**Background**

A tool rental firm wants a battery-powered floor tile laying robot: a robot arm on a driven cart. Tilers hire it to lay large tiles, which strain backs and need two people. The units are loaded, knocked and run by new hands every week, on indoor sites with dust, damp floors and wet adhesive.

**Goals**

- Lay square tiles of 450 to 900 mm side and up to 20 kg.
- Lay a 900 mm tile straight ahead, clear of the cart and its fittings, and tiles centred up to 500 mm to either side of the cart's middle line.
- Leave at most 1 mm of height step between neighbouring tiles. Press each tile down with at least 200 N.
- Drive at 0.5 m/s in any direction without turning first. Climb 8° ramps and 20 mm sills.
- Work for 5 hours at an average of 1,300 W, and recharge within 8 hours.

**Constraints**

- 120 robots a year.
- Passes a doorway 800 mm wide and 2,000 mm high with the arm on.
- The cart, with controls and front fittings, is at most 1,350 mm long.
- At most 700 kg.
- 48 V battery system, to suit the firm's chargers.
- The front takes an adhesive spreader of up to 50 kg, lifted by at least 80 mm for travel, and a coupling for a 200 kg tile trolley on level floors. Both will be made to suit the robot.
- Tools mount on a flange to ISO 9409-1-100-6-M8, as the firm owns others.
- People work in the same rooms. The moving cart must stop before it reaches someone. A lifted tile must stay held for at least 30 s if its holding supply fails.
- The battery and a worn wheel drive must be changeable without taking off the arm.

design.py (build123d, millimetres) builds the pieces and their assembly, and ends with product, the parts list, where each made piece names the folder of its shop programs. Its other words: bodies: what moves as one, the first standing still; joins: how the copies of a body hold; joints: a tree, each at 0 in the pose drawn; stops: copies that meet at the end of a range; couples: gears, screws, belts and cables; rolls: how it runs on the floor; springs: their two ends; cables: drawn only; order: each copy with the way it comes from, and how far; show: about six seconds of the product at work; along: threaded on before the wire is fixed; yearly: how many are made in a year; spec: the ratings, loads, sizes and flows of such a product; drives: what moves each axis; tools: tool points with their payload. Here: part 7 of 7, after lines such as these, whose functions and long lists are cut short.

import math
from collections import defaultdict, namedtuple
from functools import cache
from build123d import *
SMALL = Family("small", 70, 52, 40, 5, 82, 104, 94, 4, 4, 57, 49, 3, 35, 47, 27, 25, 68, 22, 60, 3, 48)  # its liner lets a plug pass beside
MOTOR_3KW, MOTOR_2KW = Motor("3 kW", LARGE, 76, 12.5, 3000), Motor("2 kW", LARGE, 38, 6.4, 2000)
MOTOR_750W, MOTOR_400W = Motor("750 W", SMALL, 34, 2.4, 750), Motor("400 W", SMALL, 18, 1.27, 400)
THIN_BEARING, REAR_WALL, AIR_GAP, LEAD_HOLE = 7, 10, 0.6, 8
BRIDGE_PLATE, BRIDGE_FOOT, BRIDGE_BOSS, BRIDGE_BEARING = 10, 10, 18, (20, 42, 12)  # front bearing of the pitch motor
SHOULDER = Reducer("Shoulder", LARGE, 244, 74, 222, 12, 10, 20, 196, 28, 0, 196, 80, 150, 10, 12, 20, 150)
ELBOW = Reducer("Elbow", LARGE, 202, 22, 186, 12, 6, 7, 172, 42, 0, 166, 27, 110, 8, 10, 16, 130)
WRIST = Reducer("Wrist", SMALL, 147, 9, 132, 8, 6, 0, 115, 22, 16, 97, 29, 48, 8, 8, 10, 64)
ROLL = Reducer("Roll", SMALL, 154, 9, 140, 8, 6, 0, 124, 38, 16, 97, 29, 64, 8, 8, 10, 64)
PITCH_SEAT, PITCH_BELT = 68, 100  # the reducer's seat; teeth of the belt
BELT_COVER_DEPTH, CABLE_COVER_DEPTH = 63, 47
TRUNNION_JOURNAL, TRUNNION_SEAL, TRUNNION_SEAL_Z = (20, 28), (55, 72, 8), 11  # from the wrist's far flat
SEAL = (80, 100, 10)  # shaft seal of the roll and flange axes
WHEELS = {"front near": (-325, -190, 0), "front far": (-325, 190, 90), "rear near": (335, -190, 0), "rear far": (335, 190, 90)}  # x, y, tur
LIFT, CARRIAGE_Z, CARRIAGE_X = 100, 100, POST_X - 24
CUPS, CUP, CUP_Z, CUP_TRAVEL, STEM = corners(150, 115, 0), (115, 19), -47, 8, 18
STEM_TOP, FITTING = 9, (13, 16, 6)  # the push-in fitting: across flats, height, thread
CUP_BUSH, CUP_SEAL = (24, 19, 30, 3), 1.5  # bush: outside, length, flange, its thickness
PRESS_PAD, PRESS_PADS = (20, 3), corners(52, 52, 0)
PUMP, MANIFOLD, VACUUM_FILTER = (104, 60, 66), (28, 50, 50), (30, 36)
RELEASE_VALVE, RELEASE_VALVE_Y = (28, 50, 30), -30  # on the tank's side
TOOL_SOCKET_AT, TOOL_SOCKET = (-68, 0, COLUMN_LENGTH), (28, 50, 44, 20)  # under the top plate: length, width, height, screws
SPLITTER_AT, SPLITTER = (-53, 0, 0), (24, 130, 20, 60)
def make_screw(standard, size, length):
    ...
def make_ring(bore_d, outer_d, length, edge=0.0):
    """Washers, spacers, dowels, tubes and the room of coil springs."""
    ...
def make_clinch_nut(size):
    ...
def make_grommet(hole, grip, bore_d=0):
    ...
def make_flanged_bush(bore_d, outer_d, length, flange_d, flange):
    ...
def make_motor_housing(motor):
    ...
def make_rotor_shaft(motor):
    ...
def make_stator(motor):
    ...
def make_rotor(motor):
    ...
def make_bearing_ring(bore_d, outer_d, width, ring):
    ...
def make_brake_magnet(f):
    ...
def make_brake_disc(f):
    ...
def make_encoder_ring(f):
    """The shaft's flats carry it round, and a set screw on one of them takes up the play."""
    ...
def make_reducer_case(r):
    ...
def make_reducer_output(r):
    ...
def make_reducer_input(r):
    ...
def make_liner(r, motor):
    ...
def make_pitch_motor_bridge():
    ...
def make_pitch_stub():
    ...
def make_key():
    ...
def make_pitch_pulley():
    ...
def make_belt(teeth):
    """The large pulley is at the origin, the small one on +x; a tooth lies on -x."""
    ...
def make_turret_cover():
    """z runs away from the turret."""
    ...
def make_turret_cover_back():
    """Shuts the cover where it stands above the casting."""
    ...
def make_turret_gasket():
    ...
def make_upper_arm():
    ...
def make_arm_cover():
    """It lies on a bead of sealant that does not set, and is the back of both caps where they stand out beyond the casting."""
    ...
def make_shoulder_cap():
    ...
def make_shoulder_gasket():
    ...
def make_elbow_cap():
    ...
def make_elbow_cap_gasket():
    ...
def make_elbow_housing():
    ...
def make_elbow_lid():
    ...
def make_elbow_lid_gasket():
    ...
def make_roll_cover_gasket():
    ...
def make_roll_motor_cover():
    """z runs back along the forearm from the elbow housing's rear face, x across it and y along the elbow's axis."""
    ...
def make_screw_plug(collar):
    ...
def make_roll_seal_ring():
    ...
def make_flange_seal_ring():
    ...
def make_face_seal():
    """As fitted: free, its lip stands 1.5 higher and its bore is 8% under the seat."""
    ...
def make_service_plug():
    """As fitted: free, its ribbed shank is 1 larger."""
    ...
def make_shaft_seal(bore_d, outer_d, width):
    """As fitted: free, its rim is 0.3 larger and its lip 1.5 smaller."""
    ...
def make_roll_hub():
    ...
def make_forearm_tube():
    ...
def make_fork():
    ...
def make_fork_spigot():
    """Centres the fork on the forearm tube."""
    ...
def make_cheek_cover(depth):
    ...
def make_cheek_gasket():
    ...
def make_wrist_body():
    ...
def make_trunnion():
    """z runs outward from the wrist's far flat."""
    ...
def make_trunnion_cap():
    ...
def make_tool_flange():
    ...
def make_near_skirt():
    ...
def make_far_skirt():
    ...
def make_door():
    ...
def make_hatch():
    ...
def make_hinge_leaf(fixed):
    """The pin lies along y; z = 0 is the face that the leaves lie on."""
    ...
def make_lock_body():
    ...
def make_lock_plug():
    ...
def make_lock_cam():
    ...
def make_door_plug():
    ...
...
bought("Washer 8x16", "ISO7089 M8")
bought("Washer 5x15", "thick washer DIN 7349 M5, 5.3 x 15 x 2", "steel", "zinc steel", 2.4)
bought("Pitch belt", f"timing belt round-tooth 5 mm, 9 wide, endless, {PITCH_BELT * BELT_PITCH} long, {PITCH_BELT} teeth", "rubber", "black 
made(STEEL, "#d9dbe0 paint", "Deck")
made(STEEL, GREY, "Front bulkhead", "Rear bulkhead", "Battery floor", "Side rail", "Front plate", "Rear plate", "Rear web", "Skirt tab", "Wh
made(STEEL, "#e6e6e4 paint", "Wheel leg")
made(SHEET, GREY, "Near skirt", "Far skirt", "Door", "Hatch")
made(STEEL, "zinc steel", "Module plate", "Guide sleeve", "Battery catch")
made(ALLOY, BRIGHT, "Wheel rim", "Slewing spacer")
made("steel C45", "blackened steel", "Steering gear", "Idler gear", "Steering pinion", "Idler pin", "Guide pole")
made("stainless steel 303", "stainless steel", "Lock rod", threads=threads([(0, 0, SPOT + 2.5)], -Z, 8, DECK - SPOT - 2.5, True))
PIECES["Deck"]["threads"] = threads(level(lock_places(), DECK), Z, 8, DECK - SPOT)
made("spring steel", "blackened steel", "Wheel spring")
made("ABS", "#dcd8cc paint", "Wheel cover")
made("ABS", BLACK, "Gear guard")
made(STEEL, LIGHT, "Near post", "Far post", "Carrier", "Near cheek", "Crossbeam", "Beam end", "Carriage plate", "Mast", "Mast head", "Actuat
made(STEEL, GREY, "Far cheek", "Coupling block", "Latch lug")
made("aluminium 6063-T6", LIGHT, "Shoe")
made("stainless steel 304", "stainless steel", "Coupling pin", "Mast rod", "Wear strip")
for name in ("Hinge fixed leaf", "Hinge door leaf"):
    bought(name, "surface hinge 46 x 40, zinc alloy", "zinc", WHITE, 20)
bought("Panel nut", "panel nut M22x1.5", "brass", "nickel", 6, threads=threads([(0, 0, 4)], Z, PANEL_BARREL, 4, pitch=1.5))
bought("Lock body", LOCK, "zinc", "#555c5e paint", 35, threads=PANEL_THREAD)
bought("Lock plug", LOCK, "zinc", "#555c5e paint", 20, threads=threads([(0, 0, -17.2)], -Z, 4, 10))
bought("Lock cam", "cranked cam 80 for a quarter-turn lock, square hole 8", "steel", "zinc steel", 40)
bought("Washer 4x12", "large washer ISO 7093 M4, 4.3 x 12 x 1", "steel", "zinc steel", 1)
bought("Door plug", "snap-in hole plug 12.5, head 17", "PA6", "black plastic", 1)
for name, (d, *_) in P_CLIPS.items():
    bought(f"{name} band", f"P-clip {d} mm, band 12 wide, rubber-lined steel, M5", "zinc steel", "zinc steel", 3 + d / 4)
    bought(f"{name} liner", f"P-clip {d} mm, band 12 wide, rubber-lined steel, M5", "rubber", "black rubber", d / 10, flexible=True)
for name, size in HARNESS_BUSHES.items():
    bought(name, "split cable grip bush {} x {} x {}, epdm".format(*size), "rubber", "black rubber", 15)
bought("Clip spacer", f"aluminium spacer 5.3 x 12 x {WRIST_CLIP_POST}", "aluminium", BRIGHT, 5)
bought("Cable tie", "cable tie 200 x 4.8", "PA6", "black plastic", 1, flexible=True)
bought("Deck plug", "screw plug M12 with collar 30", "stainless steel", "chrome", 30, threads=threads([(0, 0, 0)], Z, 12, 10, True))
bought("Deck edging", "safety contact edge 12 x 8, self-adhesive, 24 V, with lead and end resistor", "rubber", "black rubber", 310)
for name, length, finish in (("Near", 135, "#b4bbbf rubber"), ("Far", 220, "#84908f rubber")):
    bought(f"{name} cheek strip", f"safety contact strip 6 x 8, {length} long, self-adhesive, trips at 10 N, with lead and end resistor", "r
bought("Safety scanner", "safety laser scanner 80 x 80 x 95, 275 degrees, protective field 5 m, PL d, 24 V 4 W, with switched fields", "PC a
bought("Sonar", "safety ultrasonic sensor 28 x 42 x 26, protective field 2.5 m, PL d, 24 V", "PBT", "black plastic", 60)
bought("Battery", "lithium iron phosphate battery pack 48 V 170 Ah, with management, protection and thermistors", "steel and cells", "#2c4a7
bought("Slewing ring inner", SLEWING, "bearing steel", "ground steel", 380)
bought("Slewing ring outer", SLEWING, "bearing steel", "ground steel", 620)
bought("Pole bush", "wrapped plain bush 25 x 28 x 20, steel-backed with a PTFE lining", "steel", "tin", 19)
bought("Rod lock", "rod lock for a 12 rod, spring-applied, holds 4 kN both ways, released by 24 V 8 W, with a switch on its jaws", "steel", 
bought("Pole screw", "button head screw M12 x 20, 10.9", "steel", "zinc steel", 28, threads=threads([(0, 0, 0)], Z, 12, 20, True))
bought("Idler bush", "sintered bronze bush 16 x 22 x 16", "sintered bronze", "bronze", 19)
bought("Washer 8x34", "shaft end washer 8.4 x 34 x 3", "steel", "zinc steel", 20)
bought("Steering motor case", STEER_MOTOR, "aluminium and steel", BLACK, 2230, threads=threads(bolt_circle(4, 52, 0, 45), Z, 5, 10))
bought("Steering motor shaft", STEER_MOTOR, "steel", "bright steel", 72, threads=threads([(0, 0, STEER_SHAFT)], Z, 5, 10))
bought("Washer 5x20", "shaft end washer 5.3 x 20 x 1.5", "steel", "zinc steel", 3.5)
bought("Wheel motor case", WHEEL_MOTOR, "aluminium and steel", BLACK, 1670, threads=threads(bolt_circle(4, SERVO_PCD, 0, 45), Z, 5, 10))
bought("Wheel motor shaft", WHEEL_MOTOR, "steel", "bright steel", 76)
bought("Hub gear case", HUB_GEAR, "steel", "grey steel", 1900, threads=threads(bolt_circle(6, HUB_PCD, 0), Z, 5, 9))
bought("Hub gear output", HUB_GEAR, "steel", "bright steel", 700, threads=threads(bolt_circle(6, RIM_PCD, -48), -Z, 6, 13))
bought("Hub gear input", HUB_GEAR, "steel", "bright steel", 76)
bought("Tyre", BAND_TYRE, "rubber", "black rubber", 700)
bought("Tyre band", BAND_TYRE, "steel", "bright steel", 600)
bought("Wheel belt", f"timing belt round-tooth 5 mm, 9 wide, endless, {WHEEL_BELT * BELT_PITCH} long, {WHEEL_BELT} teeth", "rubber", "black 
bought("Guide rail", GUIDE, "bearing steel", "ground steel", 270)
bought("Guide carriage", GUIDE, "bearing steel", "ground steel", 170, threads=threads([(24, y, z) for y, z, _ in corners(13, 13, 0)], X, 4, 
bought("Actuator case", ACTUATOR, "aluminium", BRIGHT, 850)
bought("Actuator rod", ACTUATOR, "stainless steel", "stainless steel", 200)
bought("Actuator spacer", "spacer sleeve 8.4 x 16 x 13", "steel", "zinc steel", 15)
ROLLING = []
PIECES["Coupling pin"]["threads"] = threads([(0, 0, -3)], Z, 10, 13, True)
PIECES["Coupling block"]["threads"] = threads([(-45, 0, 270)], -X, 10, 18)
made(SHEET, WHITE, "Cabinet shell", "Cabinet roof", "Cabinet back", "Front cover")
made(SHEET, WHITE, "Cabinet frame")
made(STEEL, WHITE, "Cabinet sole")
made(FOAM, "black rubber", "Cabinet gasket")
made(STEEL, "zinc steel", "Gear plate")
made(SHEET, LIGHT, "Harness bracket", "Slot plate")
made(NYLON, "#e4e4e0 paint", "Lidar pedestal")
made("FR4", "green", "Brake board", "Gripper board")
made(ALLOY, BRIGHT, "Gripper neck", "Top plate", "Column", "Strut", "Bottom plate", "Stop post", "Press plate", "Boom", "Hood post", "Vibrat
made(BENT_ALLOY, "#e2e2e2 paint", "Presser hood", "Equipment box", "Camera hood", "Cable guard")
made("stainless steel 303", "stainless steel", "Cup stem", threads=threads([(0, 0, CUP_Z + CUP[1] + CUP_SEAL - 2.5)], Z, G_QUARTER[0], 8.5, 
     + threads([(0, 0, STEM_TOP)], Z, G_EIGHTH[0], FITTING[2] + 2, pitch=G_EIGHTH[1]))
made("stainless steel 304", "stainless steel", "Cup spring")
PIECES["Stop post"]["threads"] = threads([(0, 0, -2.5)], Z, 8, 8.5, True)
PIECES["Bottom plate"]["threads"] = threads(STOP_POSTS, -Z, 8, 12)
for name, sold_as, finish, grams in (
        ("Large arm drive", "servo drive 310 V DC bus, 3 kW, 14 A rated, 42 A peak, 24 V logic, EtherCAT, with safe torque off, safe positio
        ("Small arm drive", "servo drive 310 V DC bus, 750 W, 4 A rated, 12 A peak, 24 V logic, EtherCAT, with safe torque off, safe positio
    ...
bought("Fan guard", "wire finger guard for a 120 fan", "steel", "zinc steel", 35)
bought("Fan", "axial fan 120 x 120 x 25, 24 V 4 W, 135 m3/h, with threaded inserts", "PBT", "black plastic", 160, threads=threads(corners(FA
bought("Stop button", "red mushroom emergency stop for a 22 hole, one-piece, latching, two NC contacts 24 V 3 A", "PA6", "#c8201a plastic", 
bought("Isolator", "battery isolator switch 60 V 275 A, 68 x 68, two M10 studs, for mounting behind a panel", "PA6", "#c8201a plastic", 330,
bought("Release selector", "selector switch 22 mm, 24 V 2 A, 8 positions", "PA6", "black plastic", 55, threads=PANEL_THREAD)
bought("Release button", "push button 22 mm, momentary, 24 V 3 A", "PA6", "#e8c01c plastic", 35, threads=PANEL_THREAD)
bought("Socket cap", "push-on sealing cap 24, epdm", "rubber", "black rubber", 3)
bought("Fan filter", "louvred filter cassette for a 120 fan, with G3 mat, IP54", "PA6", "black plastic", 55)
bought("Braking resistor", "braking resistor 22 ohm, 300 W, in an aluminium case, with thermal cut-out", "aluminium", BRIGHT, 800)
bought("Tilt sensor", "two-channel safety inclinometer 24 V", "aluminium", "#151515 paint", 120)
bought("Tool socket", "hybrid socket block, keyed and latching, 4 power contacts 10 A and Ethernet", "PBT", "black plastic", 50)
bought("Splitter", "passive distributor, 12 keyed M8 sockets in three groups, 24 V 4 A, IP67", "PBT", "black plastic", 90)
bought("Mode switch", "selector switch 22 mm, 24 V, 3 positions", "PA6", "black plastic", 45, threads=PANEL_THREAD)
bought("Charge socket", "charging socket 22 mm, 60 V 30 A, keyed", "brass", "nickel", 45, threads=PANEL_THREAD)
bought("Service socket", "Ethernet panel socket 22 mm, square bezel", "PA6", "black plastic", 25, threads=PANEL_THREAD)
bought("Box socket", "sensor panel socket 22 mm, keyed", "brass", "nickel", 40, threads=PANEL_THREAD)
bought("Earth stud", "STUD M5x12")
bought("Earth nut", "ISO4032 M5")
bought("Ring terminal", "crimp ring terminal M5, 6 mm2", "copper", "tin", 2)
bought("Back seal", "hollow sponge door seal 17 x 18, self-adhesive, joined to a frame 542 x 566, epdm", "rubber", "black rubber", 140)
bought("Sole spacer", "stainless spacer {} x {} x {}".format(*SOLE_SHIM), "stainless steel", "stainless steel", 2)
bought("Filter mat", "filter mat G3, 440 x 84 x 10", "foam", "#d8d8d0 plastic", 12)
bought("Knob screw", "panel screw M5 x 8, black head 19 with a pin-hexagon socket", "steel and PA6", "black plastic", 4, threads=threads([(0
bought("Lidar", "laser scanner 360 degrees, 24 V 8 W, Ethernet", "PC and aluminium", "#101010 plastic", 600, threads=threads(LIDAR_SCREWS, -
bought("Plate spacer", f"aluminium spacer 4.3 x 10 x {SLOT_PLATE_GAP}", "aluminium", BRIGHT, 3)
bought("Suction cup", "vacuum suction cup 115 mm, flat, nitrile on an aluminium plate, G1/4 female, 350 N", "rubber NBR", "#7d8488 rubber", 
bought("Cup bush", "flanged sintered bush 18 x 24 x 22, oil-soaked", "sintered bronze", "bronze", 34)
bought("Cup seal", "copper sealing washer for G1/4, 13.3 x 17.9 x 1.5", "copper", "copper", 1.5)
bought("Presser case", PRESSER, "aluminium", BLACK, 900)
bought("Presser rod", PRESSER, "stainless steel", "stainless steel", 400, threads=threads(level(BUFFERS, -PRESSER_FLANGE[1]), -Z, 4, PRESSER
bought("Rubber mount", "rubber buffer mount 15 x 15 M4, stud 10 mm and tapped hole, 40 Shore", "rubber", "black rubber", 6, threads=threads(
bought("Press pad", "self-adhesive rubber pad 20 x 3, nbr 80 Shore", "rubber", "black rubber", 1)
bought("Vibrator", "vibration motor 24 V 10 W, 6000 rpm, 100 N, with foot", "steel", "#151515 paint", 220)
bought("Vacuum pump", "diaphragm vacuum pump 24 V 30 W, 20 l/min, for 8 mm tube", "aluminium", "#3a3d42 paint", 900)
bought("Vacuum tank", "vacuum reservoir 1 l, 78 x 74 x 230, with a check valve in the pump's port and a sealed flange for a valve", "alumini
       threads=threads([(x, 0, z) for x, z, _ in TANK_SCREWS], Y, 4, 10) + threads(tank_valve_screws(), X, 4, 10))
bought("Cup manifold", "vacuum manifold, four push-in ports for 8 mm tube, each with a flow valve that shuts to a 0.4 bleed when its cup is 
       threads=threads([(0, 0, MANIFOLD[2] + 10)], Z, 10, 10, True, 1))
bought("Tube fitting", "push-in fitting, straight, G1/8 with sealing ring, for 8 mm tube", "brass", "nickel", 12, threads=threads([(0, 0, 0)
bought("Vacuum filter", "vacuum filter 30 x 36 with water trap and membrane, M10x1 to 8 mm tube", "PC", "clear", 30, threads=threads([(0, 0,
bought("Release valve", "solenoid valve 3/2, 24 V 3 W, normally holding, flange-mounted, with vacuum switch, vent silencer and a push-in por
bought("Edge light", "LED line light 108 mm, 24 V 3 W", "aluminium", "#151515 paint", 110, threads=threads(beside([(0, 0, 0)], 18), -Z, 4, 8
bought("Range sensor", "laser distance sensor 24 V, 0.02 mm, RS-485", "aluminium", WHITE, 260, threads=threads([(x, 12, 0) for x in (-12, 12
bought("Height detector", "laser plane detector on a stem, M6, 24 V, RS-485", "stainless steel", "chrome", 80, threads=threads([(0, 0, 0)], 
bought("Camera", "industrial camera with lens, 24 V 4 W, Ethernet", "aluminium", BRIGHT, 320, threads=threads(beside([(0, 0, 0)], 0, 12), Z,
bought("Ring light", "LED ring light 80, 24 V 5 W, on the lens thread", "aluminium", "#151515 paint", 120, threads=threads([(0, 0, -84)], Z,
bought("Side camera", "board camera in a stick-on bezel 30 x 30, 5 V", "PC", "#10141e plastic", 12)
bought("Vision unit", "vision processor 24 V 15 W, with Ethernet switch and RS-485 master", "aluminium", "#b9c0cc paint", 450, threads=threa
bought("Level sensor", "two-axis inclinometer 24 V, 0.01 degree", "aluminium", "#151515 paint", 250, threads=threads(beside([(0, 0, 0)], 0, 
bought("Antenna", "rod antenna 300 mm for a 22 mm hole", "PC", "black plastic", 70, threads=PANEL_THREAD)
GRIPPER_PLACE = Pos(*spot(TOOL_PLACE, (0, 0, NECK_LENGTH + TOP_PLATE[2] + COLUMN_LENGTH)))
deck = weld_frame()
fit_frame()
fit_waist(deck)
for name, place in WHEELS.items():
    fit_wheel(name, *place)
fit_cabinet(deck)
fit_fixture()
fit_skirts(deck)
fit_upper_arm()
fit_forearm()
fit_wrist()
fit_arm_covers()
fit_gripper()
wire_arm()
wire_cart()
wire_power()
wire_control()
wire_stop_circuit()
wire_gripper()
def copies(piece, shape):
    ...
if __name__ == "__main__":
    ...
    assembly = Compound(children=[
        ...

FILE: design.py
        *copies("Far cheek strip", make_cheek_strip(1)),  # Far cheek strip
        *copies("Safety scanner", make_scanner()),  # Safety scanner
        *copies("Carrier", make_carrier()),  # Carrier
        *copies("Coupling block", make_coupling_block()),  # Coupling block
        *copies("Coupling pin", make_coupling_pin()),  # Coupling pin
        *copies("Latch lug", make_latch_lug()),  # Latch lug
        *copies("Battery", make_battery()),  # Battery
        *copies("Near skirt", make_near_skirt()),  # Near skirt
        *copies("Far skirt", make_far_skirt()),  # Far skirt
        *copies("Door", make_door()),  # Door
        *copies("Clinch nut M3", make_clinch_nut(3)),  # Clinch nut M3
        *copies("Hatch", make_hatch()),  # Hatch
        *copies("Door plug", make_door_plug()),  # Door plug
        *copies("Lock body", make_lock_body()),  # Lock body
        *copies("Lock plug", make_lock_plug()),  # Lock plug
        *copies("Lock cam", make_lock_cam()),  # Lock cam
        *copies("Washer 4x12", make_ring(4.3, 12, 1)),  # Washer 4x12
        *copies("Hinge fixed leaf", make_hinge_leaf(True)),  # Hinge fixed leaf
        *copies("Hinge door leaf", make_hinge_leaf(False)),  # Hinge door leaf
        *copies("Deck edging", make_deck_edging()),  # Deck edging
        *copies("Shoulder reducer case", make_reducer_case(SHOULDER)),  # Shoulder reducer case
        *copies("Shoulder reducer output", make_reducer_output(SHOULDER)),  # Shoulder reducer output
        *copies("Shoulder reducer input", make_reducer_input(SHOULDER)),  # Shoulder reducer input
        *copies("Rotor shaft 3 kW", make_rotor_shaft(MOTOR_3KW)),  # Rotor shaft 3 kW
        *copies("Rotor 3 kW", make_rotor(MOTOR_3KW)),  # Rotor 3 kW
        *copies("Motor housing 3 kW", make_motor_housing(MOTOR_3KW)),  # Motor housing 3 kW
        *copies("Stator 3 kW", make_stator(MOTOR_3KW)),  # Stator 3 kW
        *copies("Shoulder liner", make_liner(SHOULDER, MOTOR_3KW)),  # Shoulder liner
        *copies("Upper arm", make_upper_arm()),  # Upper arm
        *copies("Washer 12x24", make_ring(13, 24, 2.5)),  # Washer 12x24
        *copies("Washer 10x20", make_ring(10.5, 20, 2)),  # Washer 10x20
        *copies("Washer 8x16", make_ring(8.4, 16, 1.6)),  # Washer 8x16
        *copies("Elbow reducer case", make_reducer_case(ELBOW)),  # Elbow reducer case
        *copies("Elbow reducer output", make_reducer_output(ELBOW)),  # Elbow reducer output
        *copies("Elbow reducer input", make_reducer_input(ELBOW)),  # Elbow reducer input
        *copies("Elbow liner", make_liner(ELBOW, MOTOR_2KW)),  # Elbow liner
        *copies("Elbow housing", make_elbow_housing()),  # Elbow housing
        *copies("Roll reducer case", make_reducer_case(ROLL)),  # Roll reducer case
        *copies("Roll reducer output", make_reducer_output(ROLL)),  # Roll reducer output
        *copies("Roll reducer input", make_reducer_input(ROLL)),  # Roll reducer input
        *copies("Wrist reducer case", make_reducer_case(WRIST)),  # Wrist reducer case
        *copies("Wrist reducer output", make_reducer_output(WRIST)),  # Wrist reducer output
        *copies("Wrist reducer input", make_reducer_input(WRIST)),  # Wrist reducer input
        *copies("Rotor shaft 750 W", make_rotor_shaft(MOTOR_750W)),  # Rotor shaft 750 W
        *copies("Rotor 750 W", make_rotor(MOTOR_750W)),  # Rotor 750 W
        *copies("Bearing 35x47 inner", make_bearing_ring(SMALL.stub, SMALL.bearing, THIN_BEARING, "inner")),  # Bearing 35x47 inner
        *copies("Bearing 35x47 outer", make_bearing_ring(SMALL.stub, SMALL.bearing, THIN_BEARING, "outer")),  # Bearing 35x47 outer
        *copies("Motor housing 750 W", make_motor_housing(MOTOR_750W)),  # Motor housing 750 W
        *copies("Stator 750 W", make_stator(MOTOR_750W)),  # Stator 750 W
        *copies("Brake magnet small", make_brake_magnet(SMALL)),  # Brake magnet small
        *copies("Brake disc small", make_brake_disc(SMALL)),  # Brake disc small
        *copies("Encoder ring small", make_encoder_ring(SMALL)),  # Encoder ring small
        *copies("Roll liner", make_liner(ROLL, MOTOR_750W)),  # Roll liner
        *copies("Roll seal ring", make_roll_seal_ring()),  # Roll seal ring
        *copies("Shaft seal", make_shaft_seal(*SEAL)),  # Shaft seal
        *copies("Forearm tube", make_forearm_tube()),  # Forearm tube
        *copies("Roll hub", make_roll_hub()),  # Roll hub
        *copies("Fork", make_fork()),  # Fork
        *copies("Fork spigot", make_fork_spigot()),  # Fork spigot
        *copies("Wrist body", make_wrist_body()),  # Wrist body
        *copies("Trunnion", make_trunnion()),  # Trunnion
        *copies("Trunnion cap", make_trunnion_cap()),  # Trunnion cap
        *copies("Trunnion seal", make_shaft_seal(*TRUNNION_SEAL)),  # Trunnion seal
        *copies("Face seal", make_face_seal()),  # Face seal
        *copies("Service plug", make_service_plug()),  # Service plug
        *copies("Pitch motor bridge", make_pitch_motor_bridge()),  # Pitch motor bridge
        *copies("Pitch stub", make_pitch_stub()),  # Pitch stub
        *copies("Bearing 20x42 inner", make_bearing_ring(*BRIDGE_BEARING, "inner")),  # Bearing 20x42 inner
        *copies("Bearing 20x42 outer", make_bearing_ring(*BRIDGE_BEARING, "outer")),  # Bearing 20x42 outer
        *copies("Rotor shaft 400 W", make_rotor_shaft(MOTOR_400W)),  # Rotor shaft 400 W
        *copies("Rotor 400 W", make_rotor(MOTOR_400W)),  # Rotor 400 W
        *copies("Motor housing 400 W", make_motor_housing(MOTOR_400W)),  # Motor housing 400 W
        *copies("Stator 400 W", make_stator(MOTOR_400W)),  # Stator 400 W
        *copies("Key", make_key()),  # Key
        *copies("Pitch pulley", make_pitch_pulley()),  # Pitch pulley
        *copies("Pitch belt", make_belt(PITCH_BELT)),  # Pitch belt
        *copies("Flange reducer case", make_reducer_case(WRIST)),  # Flange reducer case
        *copies("Flange reducer output", make_reducer_output(WRIST)),  # Flange reducer output
        *copies("Flange reducer input", make_reducer_input(WRIST)),  # Flange reducer input
        *copies("Flange liner", make_liner(WRIST, MOTOR_400W)),  # Flange liner
        *copies("Flange seal ring", make_flange_seal_ring()),  # Flange seal ring
        *copies("Tool flange", make_tool_flange()),  # Tool flange
        *copies("Turret cover", make_turret_cover()),  # Turret cover
        *copies("Arm cover", make_arm_cover()),  # Arm cover
        *copies("Shoulder cap", make_shoulder_cap()),  # Shoulder cap
        *copies("Elbow cap", make_elbow_cap()),  # Elbow cap
        *copies("Elbow lid", make_elbow_lid()),  # Elbow lid
        *copies("Roll motor cover", make_roll_motor_cover()),  # Roll motor cover
        *copies("Elbow plug", make_screw_plug(40)),  # Elbow plug
        *copies("Belt cover", make_cheek_cover(BELT_COVER_DEPTH)),  # Belt cover
        *copies("Cable cover", make_cheek_cover(CABLE_COVER_DEPTH)),  # Cable cover
        *copies("Turret cover back", make_turret_cover_back()),  # Turret cover back
        *copies("Turret gasket", make_turret_gasket()),  # Turret gasket
        *copies("Shoulder gasket", make_shoulder_gasket()),  # Shoulder gasket
        *copies("Elbow cap gasket", make_elbow_cap_gasket()),  # Elbow cap gasket
        *copies("Elbow lid gasket", make_elbow_lid_gasket()),  # Elbow lid gasket
        *copies("Roll cover gasket", make_roll_cover_gasket()),  # Roll cover gasket
        *copies("Cheek gasket", make_cheek_gasket()),  # Cheek gasket
        *copies("Gripper neck", make_gripper_neck()),  # Gripper neck
        *copies("Top plate", make_top_plate()),  # Top plate
        *copies("Tool socket", make_junction(TOOL_SOCKET, tool_socket_ports())),  # Tool socket
        *copies("Column", make_column()),  # Column
        *copies("Strut", make_strut()),  # Strut
        *copies("Cable guard", make_cable_guard()),  # Cable guard
        *copies("Camera hood", make_camera_hood()),  # Camera hood
        *copies("Camera", make_camera()),  # Camera
        *copies("Ring light", make_ring_light()),  # Ring light
        *copies("Side camera", make_side_camera()),  # Side camera
        *copies("Grommet 20x3", make_grommet(20, 3)),  # Grommet 20x3
        *copies("Antenna", make_antenna()),  # Antenna
        *copies("Boom", make_boom()),  # Boom
        *copies("Hood post", make_hood_post()),  # Hood post
        *copies("Grommet 20x12", make_grommet(20, 12)),  # Grommet 20x12
        *copies("Vision unit", make_boom_unit(56, 110, 70)),  # Vision unit
        *copies("Level sensor", make_boom_unit(60, 80, 42)),  # Level sensor
        *copies("Bottom plate", make_bottom_plate()),  # Bottom plate
        *copies("Stop post", make_stop_post()),  # Stop post
        *copies("Cup stem", make_cup_stem()),  # Cup stem
        *copies("Cup bush", make_flanged_bush(STEM, *CUP_BUSH)),  # Cup bush
        *copies("Cup seal", make_ring(13.3, 17.9, CUP_SEAL)),  # Cup seal
        *copies("Cup spring", make_cup_spring()),  # Cup spring
        *copies("Suction cup", make_suction_cup()),  # Suction cup
        *copies("Presser case", make_presser_case()),  # Presser case
        *copies("Presser rod", make_presser_rod()),  # Presser rod
        *copies("Press plate", make_press_plate()),  # Press plate
        *copies("Rubber mount", make_buffer()),  # Rubber mount
        *copies("Vibrator post", make_vibrator_post()),  # Vibrator post
        *copies("Press pad", make_ring(0, *PRESS_PAD, 0.5)),  # Press pad
        *copies("Presser hood", make_presser_hood()),  # Presser hood
        *copies("Vibrator", make_vibrator()),  # Vibrator
        *copies("Vacuum pump", make_footed_unit(*PUMP, 46, 0, 10)),  # Vacuum pump
        *copies("Release valve", make_footed_unit(*RELEASE_VALVE, 0, 20, 7)),  # Release valve
        *copies("Cup manifold", make_footed_unit(*MANIFOLD, 0, 20, 10)),  # Cup manifold
        *copies("Vacuum tank", make_vacuum_tank()),  # Vacuum tank
        *copies("Tube fitting", make_tube_fitting()),  # Tube fitting
        *copies("Splitter", make_junction(SPLITTER, splitter_ports())),  # Splitter
        *copies("Edge light", make_edge_light()),  # Edge light
        *copies("Range sensor", make_range_sensor()),  # Range sensor
        *copies("Height detector", make_height_detector()),  # Height detector
        *copies("Vacuum filter", make_vacuum_filter()),  # Vacuum filter
        *copies("Gripper board", make_gripper_board()),  # Gripper board
        *copies("Equipment box", make_equipment_box()),  # Equipment box
        *copies("Grommet 20x2", make_grommet(20, 2)),  # Grommet 20x2
        *copies("Box socket", make_round_socket()),  # Box socket
        *copies("Button screw M3x6", make_screw("ISO7380", 3, 6)),  # Button screw M3x6
        *copies("Button screw M4x6", make_screw("ISO7380", 4, 6)),  # Button screw M4x6
        *copies("Button screw M4x8", make_screw("ISO7380", 4, 8)),  # Button screw M4x8
        *copies("Button screw M4x10", make_screw("ISO7380", 4, 10)),  # Button screw M4x10
        *copies("Button screw M4x12", make_screw("ISO7380", 4, 12)),  # Button screw M4x12
        *copies("Button screw M4x30", make_screw("ISO7380", 4, 30)),  # Button screw M4x30
        *copies("Button screw M5x8", make_screw("ISO7380", 5, 8)),  # Button screw M5x8
        *copies("Button screw M5x10", make_screw("ISO7380", 5, 10)),  # Button screw M5x10
        *copies("Button screw M5x30", make_screw("ISO7380", 5, 30)),  # Button screw M5x30
        *copies("Button screw M6x12", make_screw("ISO7380", 6, 12)),  # Button screw M6x12
        *copies("Button screw M6x16", make_screw("ISO7380", 6, 16)),  # Button screw M6x16
        *copies("Button screw M8x12", make_screw("ISO7380", 8, 12)),  # Button screw M8x12
        *copies("Button screw M10x30", make_screw("ISO7380", 10, 30)),  # Button screw M10x30
        *copies("Cap screw M3x12", make_screw("ISO4762", 3, 12)),  # Cap screw M3x12
        *copies("Cap screw M3x16", make_screw("ISO4762", 3, 16)),  # Cap screw M3x16
        *copies("Cap screw M3x20", make_screw("ISO4762", 3, 20)),  # Cap screw M3x20
        *copies("Cap screw M3x25", make_screw("ISO4762", 3, 25)),  # Cap screw M3x25
        *copies("Cap screw M3x30", make_screw("ISO4762", 3, 30)),  # Cap screw M3x30
        *copies("Cap screw M4x8", make_screw("ISO4762", 4, 8)),  # Cap screw M4x8
        *copies("Cap screw M4x10", make_screw("ISO4762", 4, 10)),  # Cap screw M4x10
        *copies("Cap screw M4x12", make_screw("ISO4762", 4, 12)),  # Cap screw M4x12
        *copies("Cap screw M4x14", make_screw("ISO4762", 4, 14)),  # Cap screw M4x14
        *copies("Cap screw M4x16", make_screw("ISO4762", 4, 16)),  # Cap screw M4x16
        *copies("Cap screw M4x20", make_screw("ISO4762", 4, 20)),  # Cap screw M4x20
        *copies("Cap screw M4x25", make_screw("ISO4762", 4, 25)),  # Cap screw M4x25
        *copies("Cap screw M4x30", make_screw("ISO4762", 4, 30)),  # Cap screw M4x30
        *copies("Cap screw M4x35", make_screw("ISO4762", 4, 35)),  # Cap screw M4x35
        *copies("Cap screw M5x8", make_screw("ISO4762", 5, 8)),  # Cap screw M5x8
        *copies("Cap screw M5x10", make_screw("ISO4762", 5, 10)),  # Cap screw M5x10
        *copies("Cap screw M5x12", make_screw("ISO4762", 5, 12)),  # Cap screw M5x12
        *copies("Cap screw M5x16", make_screw("ISO4762", 5, 16)),  # Cap screw M5x16
        *copies("Cap screw M5x18", make_screw("ISO4762", 5, 18)),  # Cap screw M5x18
        *copies("Cap screw M5x20", make_screw("ISO4762", 5, 20)),  # Cap screw M5x20
        *copies("Cap screw M5x30", make_screw("ISO4762", 5, 30)),  # Cap screw M5x30
        *copies("Cap screw M5x35", make_screw("ISO4762", 5, 35)),  # Cap screw M5x35
        *copies("Cap screw M5x50", make_screw("ISO4762", 5, 50)),  # Cap screw M5x50
        *copies("Cap screw M6x14", make_screw("ISO4762", 6, 14)),  # Cap screw M6x14
        *copies("Cap screw M6x16", make_screw("ISO4762", 6, 16)),  # Cap screw M6x16
        *copies("Cap screw M6x20", make_screw("ISO4762", 6, 20)),  # Cap screw M6x20
        *copies("Cap screw M6x22", make_screw("ISO4762", 6, 22)),  # Cap screw M6x22
        *copies("Cap screw M6x25", make_screw("ISO4762", 6, 25)),  # Cap screw M6x25
        *copies("Cap screw M6x30", make_screw("ISO4762", 6, 30)),  # Cap screw M6x30
        *copies("Cap screw M6x35", make_screw("ISO4762", 6, 35)),  # Cap screw M6x35
        *copies("Cap screw M8x16", make_screw("ISO4762", 8, 16)),  # Cap screw M8x16
        *copies("Cap screw M8x22", make_screw("ISO4762", 8, 22)),  # Cap screw M8x22
        *copies("Cap screw M8x25", make_screw("ISO4762", 8, 25)),  # Cap screw M8x25
        *copies("Cap screw M8x30", make_screw("ISO4762", 8, 30)),  # Cap screw M8x30
        *copies("Cap screw M8x35", make_screw("ISO4762", 8, 35)),  # Cap screw M8x35
        *copies("Cap screw M8x40", make_screw("ISO4762", 8, 40)),  # Cap screw M8x40
        *copies("Cap screw M8x45", make_screw("ISO4762", 8, 45)),  # Cap screw M8x45
        *copies("Cap screw M8x120", make_screw("ISO4762", 8, 120)),  # Cap screw M8x120
        *copies("Cap screw M10x35", make_screw("ISO4762", 10, 35)),  # Cap screw M10x35
        *copies("Cap screw M10x70", make_screw("ISO4762", 10, 70)),  # Cap screw M10x70
        *copies("Cap screw M12x45", make_screw("ISO4762", 12, 45)),  # Cap screw M12x45
        *copies("Countersunk screw M4x12", make_screw("ISO10642", 4, 12)),  # Countersunk screw M4x12
        *copies("Countersunk screw M4x16", make_screw("ISO10642", 4, 16)),  # Countersunk screw M4x16
        *copies("Countersunk screw M5x20", make_screw("ISO10642", 5, 20)),  # Countersunk screw M5x20
    ])

product = {
    "name": "Floor tile laying robot",
    "yearly": 120,

    "pieces": PIECES,
    "bodies": BODIES,
    "joins": JOINS,
    "joints": JOINTS,
    "stops": STOPS,
    "couples": COUPLES,
    "springs": SPRINGS,
    "drives": DRIVES,
    "tools": [{"on": "Bottom plate-1", "at": spot(GRIPPER_PLACE, (0, 0, CUP_Z)), "payload_kg": 20}],
    "rolls": {"along": [-1, 0, 0], "wheels": ROLLING},  # with its wheels steered it runs in any direction
    # 48 V: battery, 150 A; through the 200 A fuse, the isolator and two contactors to the arm supply and, by 40 A branch fuses, to the
    # wheel drives (36 A peak each). The charge socket feeds in by a 30 A fuse and an ideal diode, so its contacts are dead.
    # 310 V: arm supply, isolated, 16 A, 29 A peak, to the six arm drives; its chopper has the braking resistor, and empties the bus in a stop.
    # 24 V: converter, 25 A, by a 20 A fuse ahead of the contactors, to the circuit breaker. Its channels: computer 4 A, safety controller
    # with the drives' logic and the cart's brakes 8 A, tool 6 A, release 2 A, network switch, lidar and each fan 1 A; and through the
    # safety relay's four contacts: contactor coils 2 A, brake board 6 A, lift drive 8 A, the tool's switched rail 6 A.
    # Earth bar: deck, cabinet, its back and the arm supply each by a lead of their own; each arm motor by a core of its cable.
    # Commands: EtherCAT from the computer through the safety controller, the six arm drives and the four wheel drives to the lift drive.
    # Beside it the control chain brings each drive 24 V for its logic, two channels of safe torque off and the release line.
    # Arm motors: each has its drive, and one plugged cable for power, thermistor, brake and encoders; the brake board switches the brakes.
    # Each has two encoder boards on lines of their own, which count turns on the drive's battery while the robot is off; the drive stops
    # when they differ. Wheel and steering motors: one two-axis drive a wheel, a cable each with brake and encoder; the same drive opens
    # the module's rod lock while the cart drives. Lift: lift drive. Lidar and service socket: network switch.
    # Stop: two buttons, the scanner, six sonars, the contact edge, the cheeks' two strips, the tilt sensor and the mode switch go to the
    # safety controller. It has the drives brake on a ramp, then takes their torque off and drops the relay. While the cart drives, the field
    # that it runs into reaches 500 beyond its steel: at 0.5 m/s it needs 75 to react and 130 to stop. While a tile or the
    # gripper stands out past the cart, that field reaches 1,700 and is as wide as they reach, since a tile may stand out by 1,188. While the arm works, the scanner
    # watches 2.5 m ahead and to both sides, and the sonars 2 m beside and behind the cart. The lift moves only with cart and arm at rest.
    # The controller also keeps the arm off the cabinet, and the wrist within 950 ahead of the waist and 650 aside, where 400 N m are left
    # against tipping with a tile; it limits speed and braking to half of that. The arm moves only when all four rod locks report shut.
    # Release: while its button is held, the selector opens one arm brake or the cart's brakes, also in a stop or on the charger alone.
    # Gripper: the tool terminal puts both 24 V rails and Ethernet into the tool cable, which is plugged into the tool socket. Ethernet
    # goes on to the vision unit, which serves the cameras and is master of the RS-485 line to the board, range sensor and detectors.
    # The board reads vacuum switch and load cell, and drives presser and vibrators from the switched rail; pump, valve and lights are on
    # the other, so the tile stays held in a stop. Without the pump, tank and cups (1.15 l) hold it for 40 s against a leak of 1 l/min,
    # and the vacuum switch has it set down. Vibrators, lights and sensors each have a socket on the splitter.
    "cables": CABLES,
    "order": robot.steps,
    "show": [
        {"move": {"lift": LIFT}, "seconds": 0.6},
        {"move": {"roll": 300}, "seconds": 1.0},
        {"move": {"lift": 0}, "seconds": 0.6},
        {"move": {"waist": -40, "shoulder": 10, "elbow": -22, "twist": 25, "pitch": 12, "flange": 40}, "seconds": 1.4},
        {"move": {"waist": 0, "shoulder": 23, "elbow": -11, "twist": 0, "pitch": -12, "flange": -90}, "seconds": 1.6},
        {"move": {"shoulder": 33, "elbow": -11.3, "pitch": -21.7}, "seconds": 1.0},
        {"move": {"presser": 10}, "seconds": 0.5},
        {"move": {"presser": 0, "shoulder": 0, "elbow": 0, "pitch": 0, "flange": 0, **{f"{name} steering": 90 for name in WHEELS}}, "seconds": 1.4},
    ],
    "spec": {"grams": 633000, "volts": 48, "watts": 1300, "run_hours": 5,
             "flows": [{"of": "air", "bar": 0.7, "in": spot(GRIPPER_PLACE, (x, y, CUP_Z + 6)), "out": spot(GRIPPER_PLACE, (x, y, STEM_TOP + FITTING[1] - 2)), "bore": 3.5} for x, y, _ in CUPS]},
}
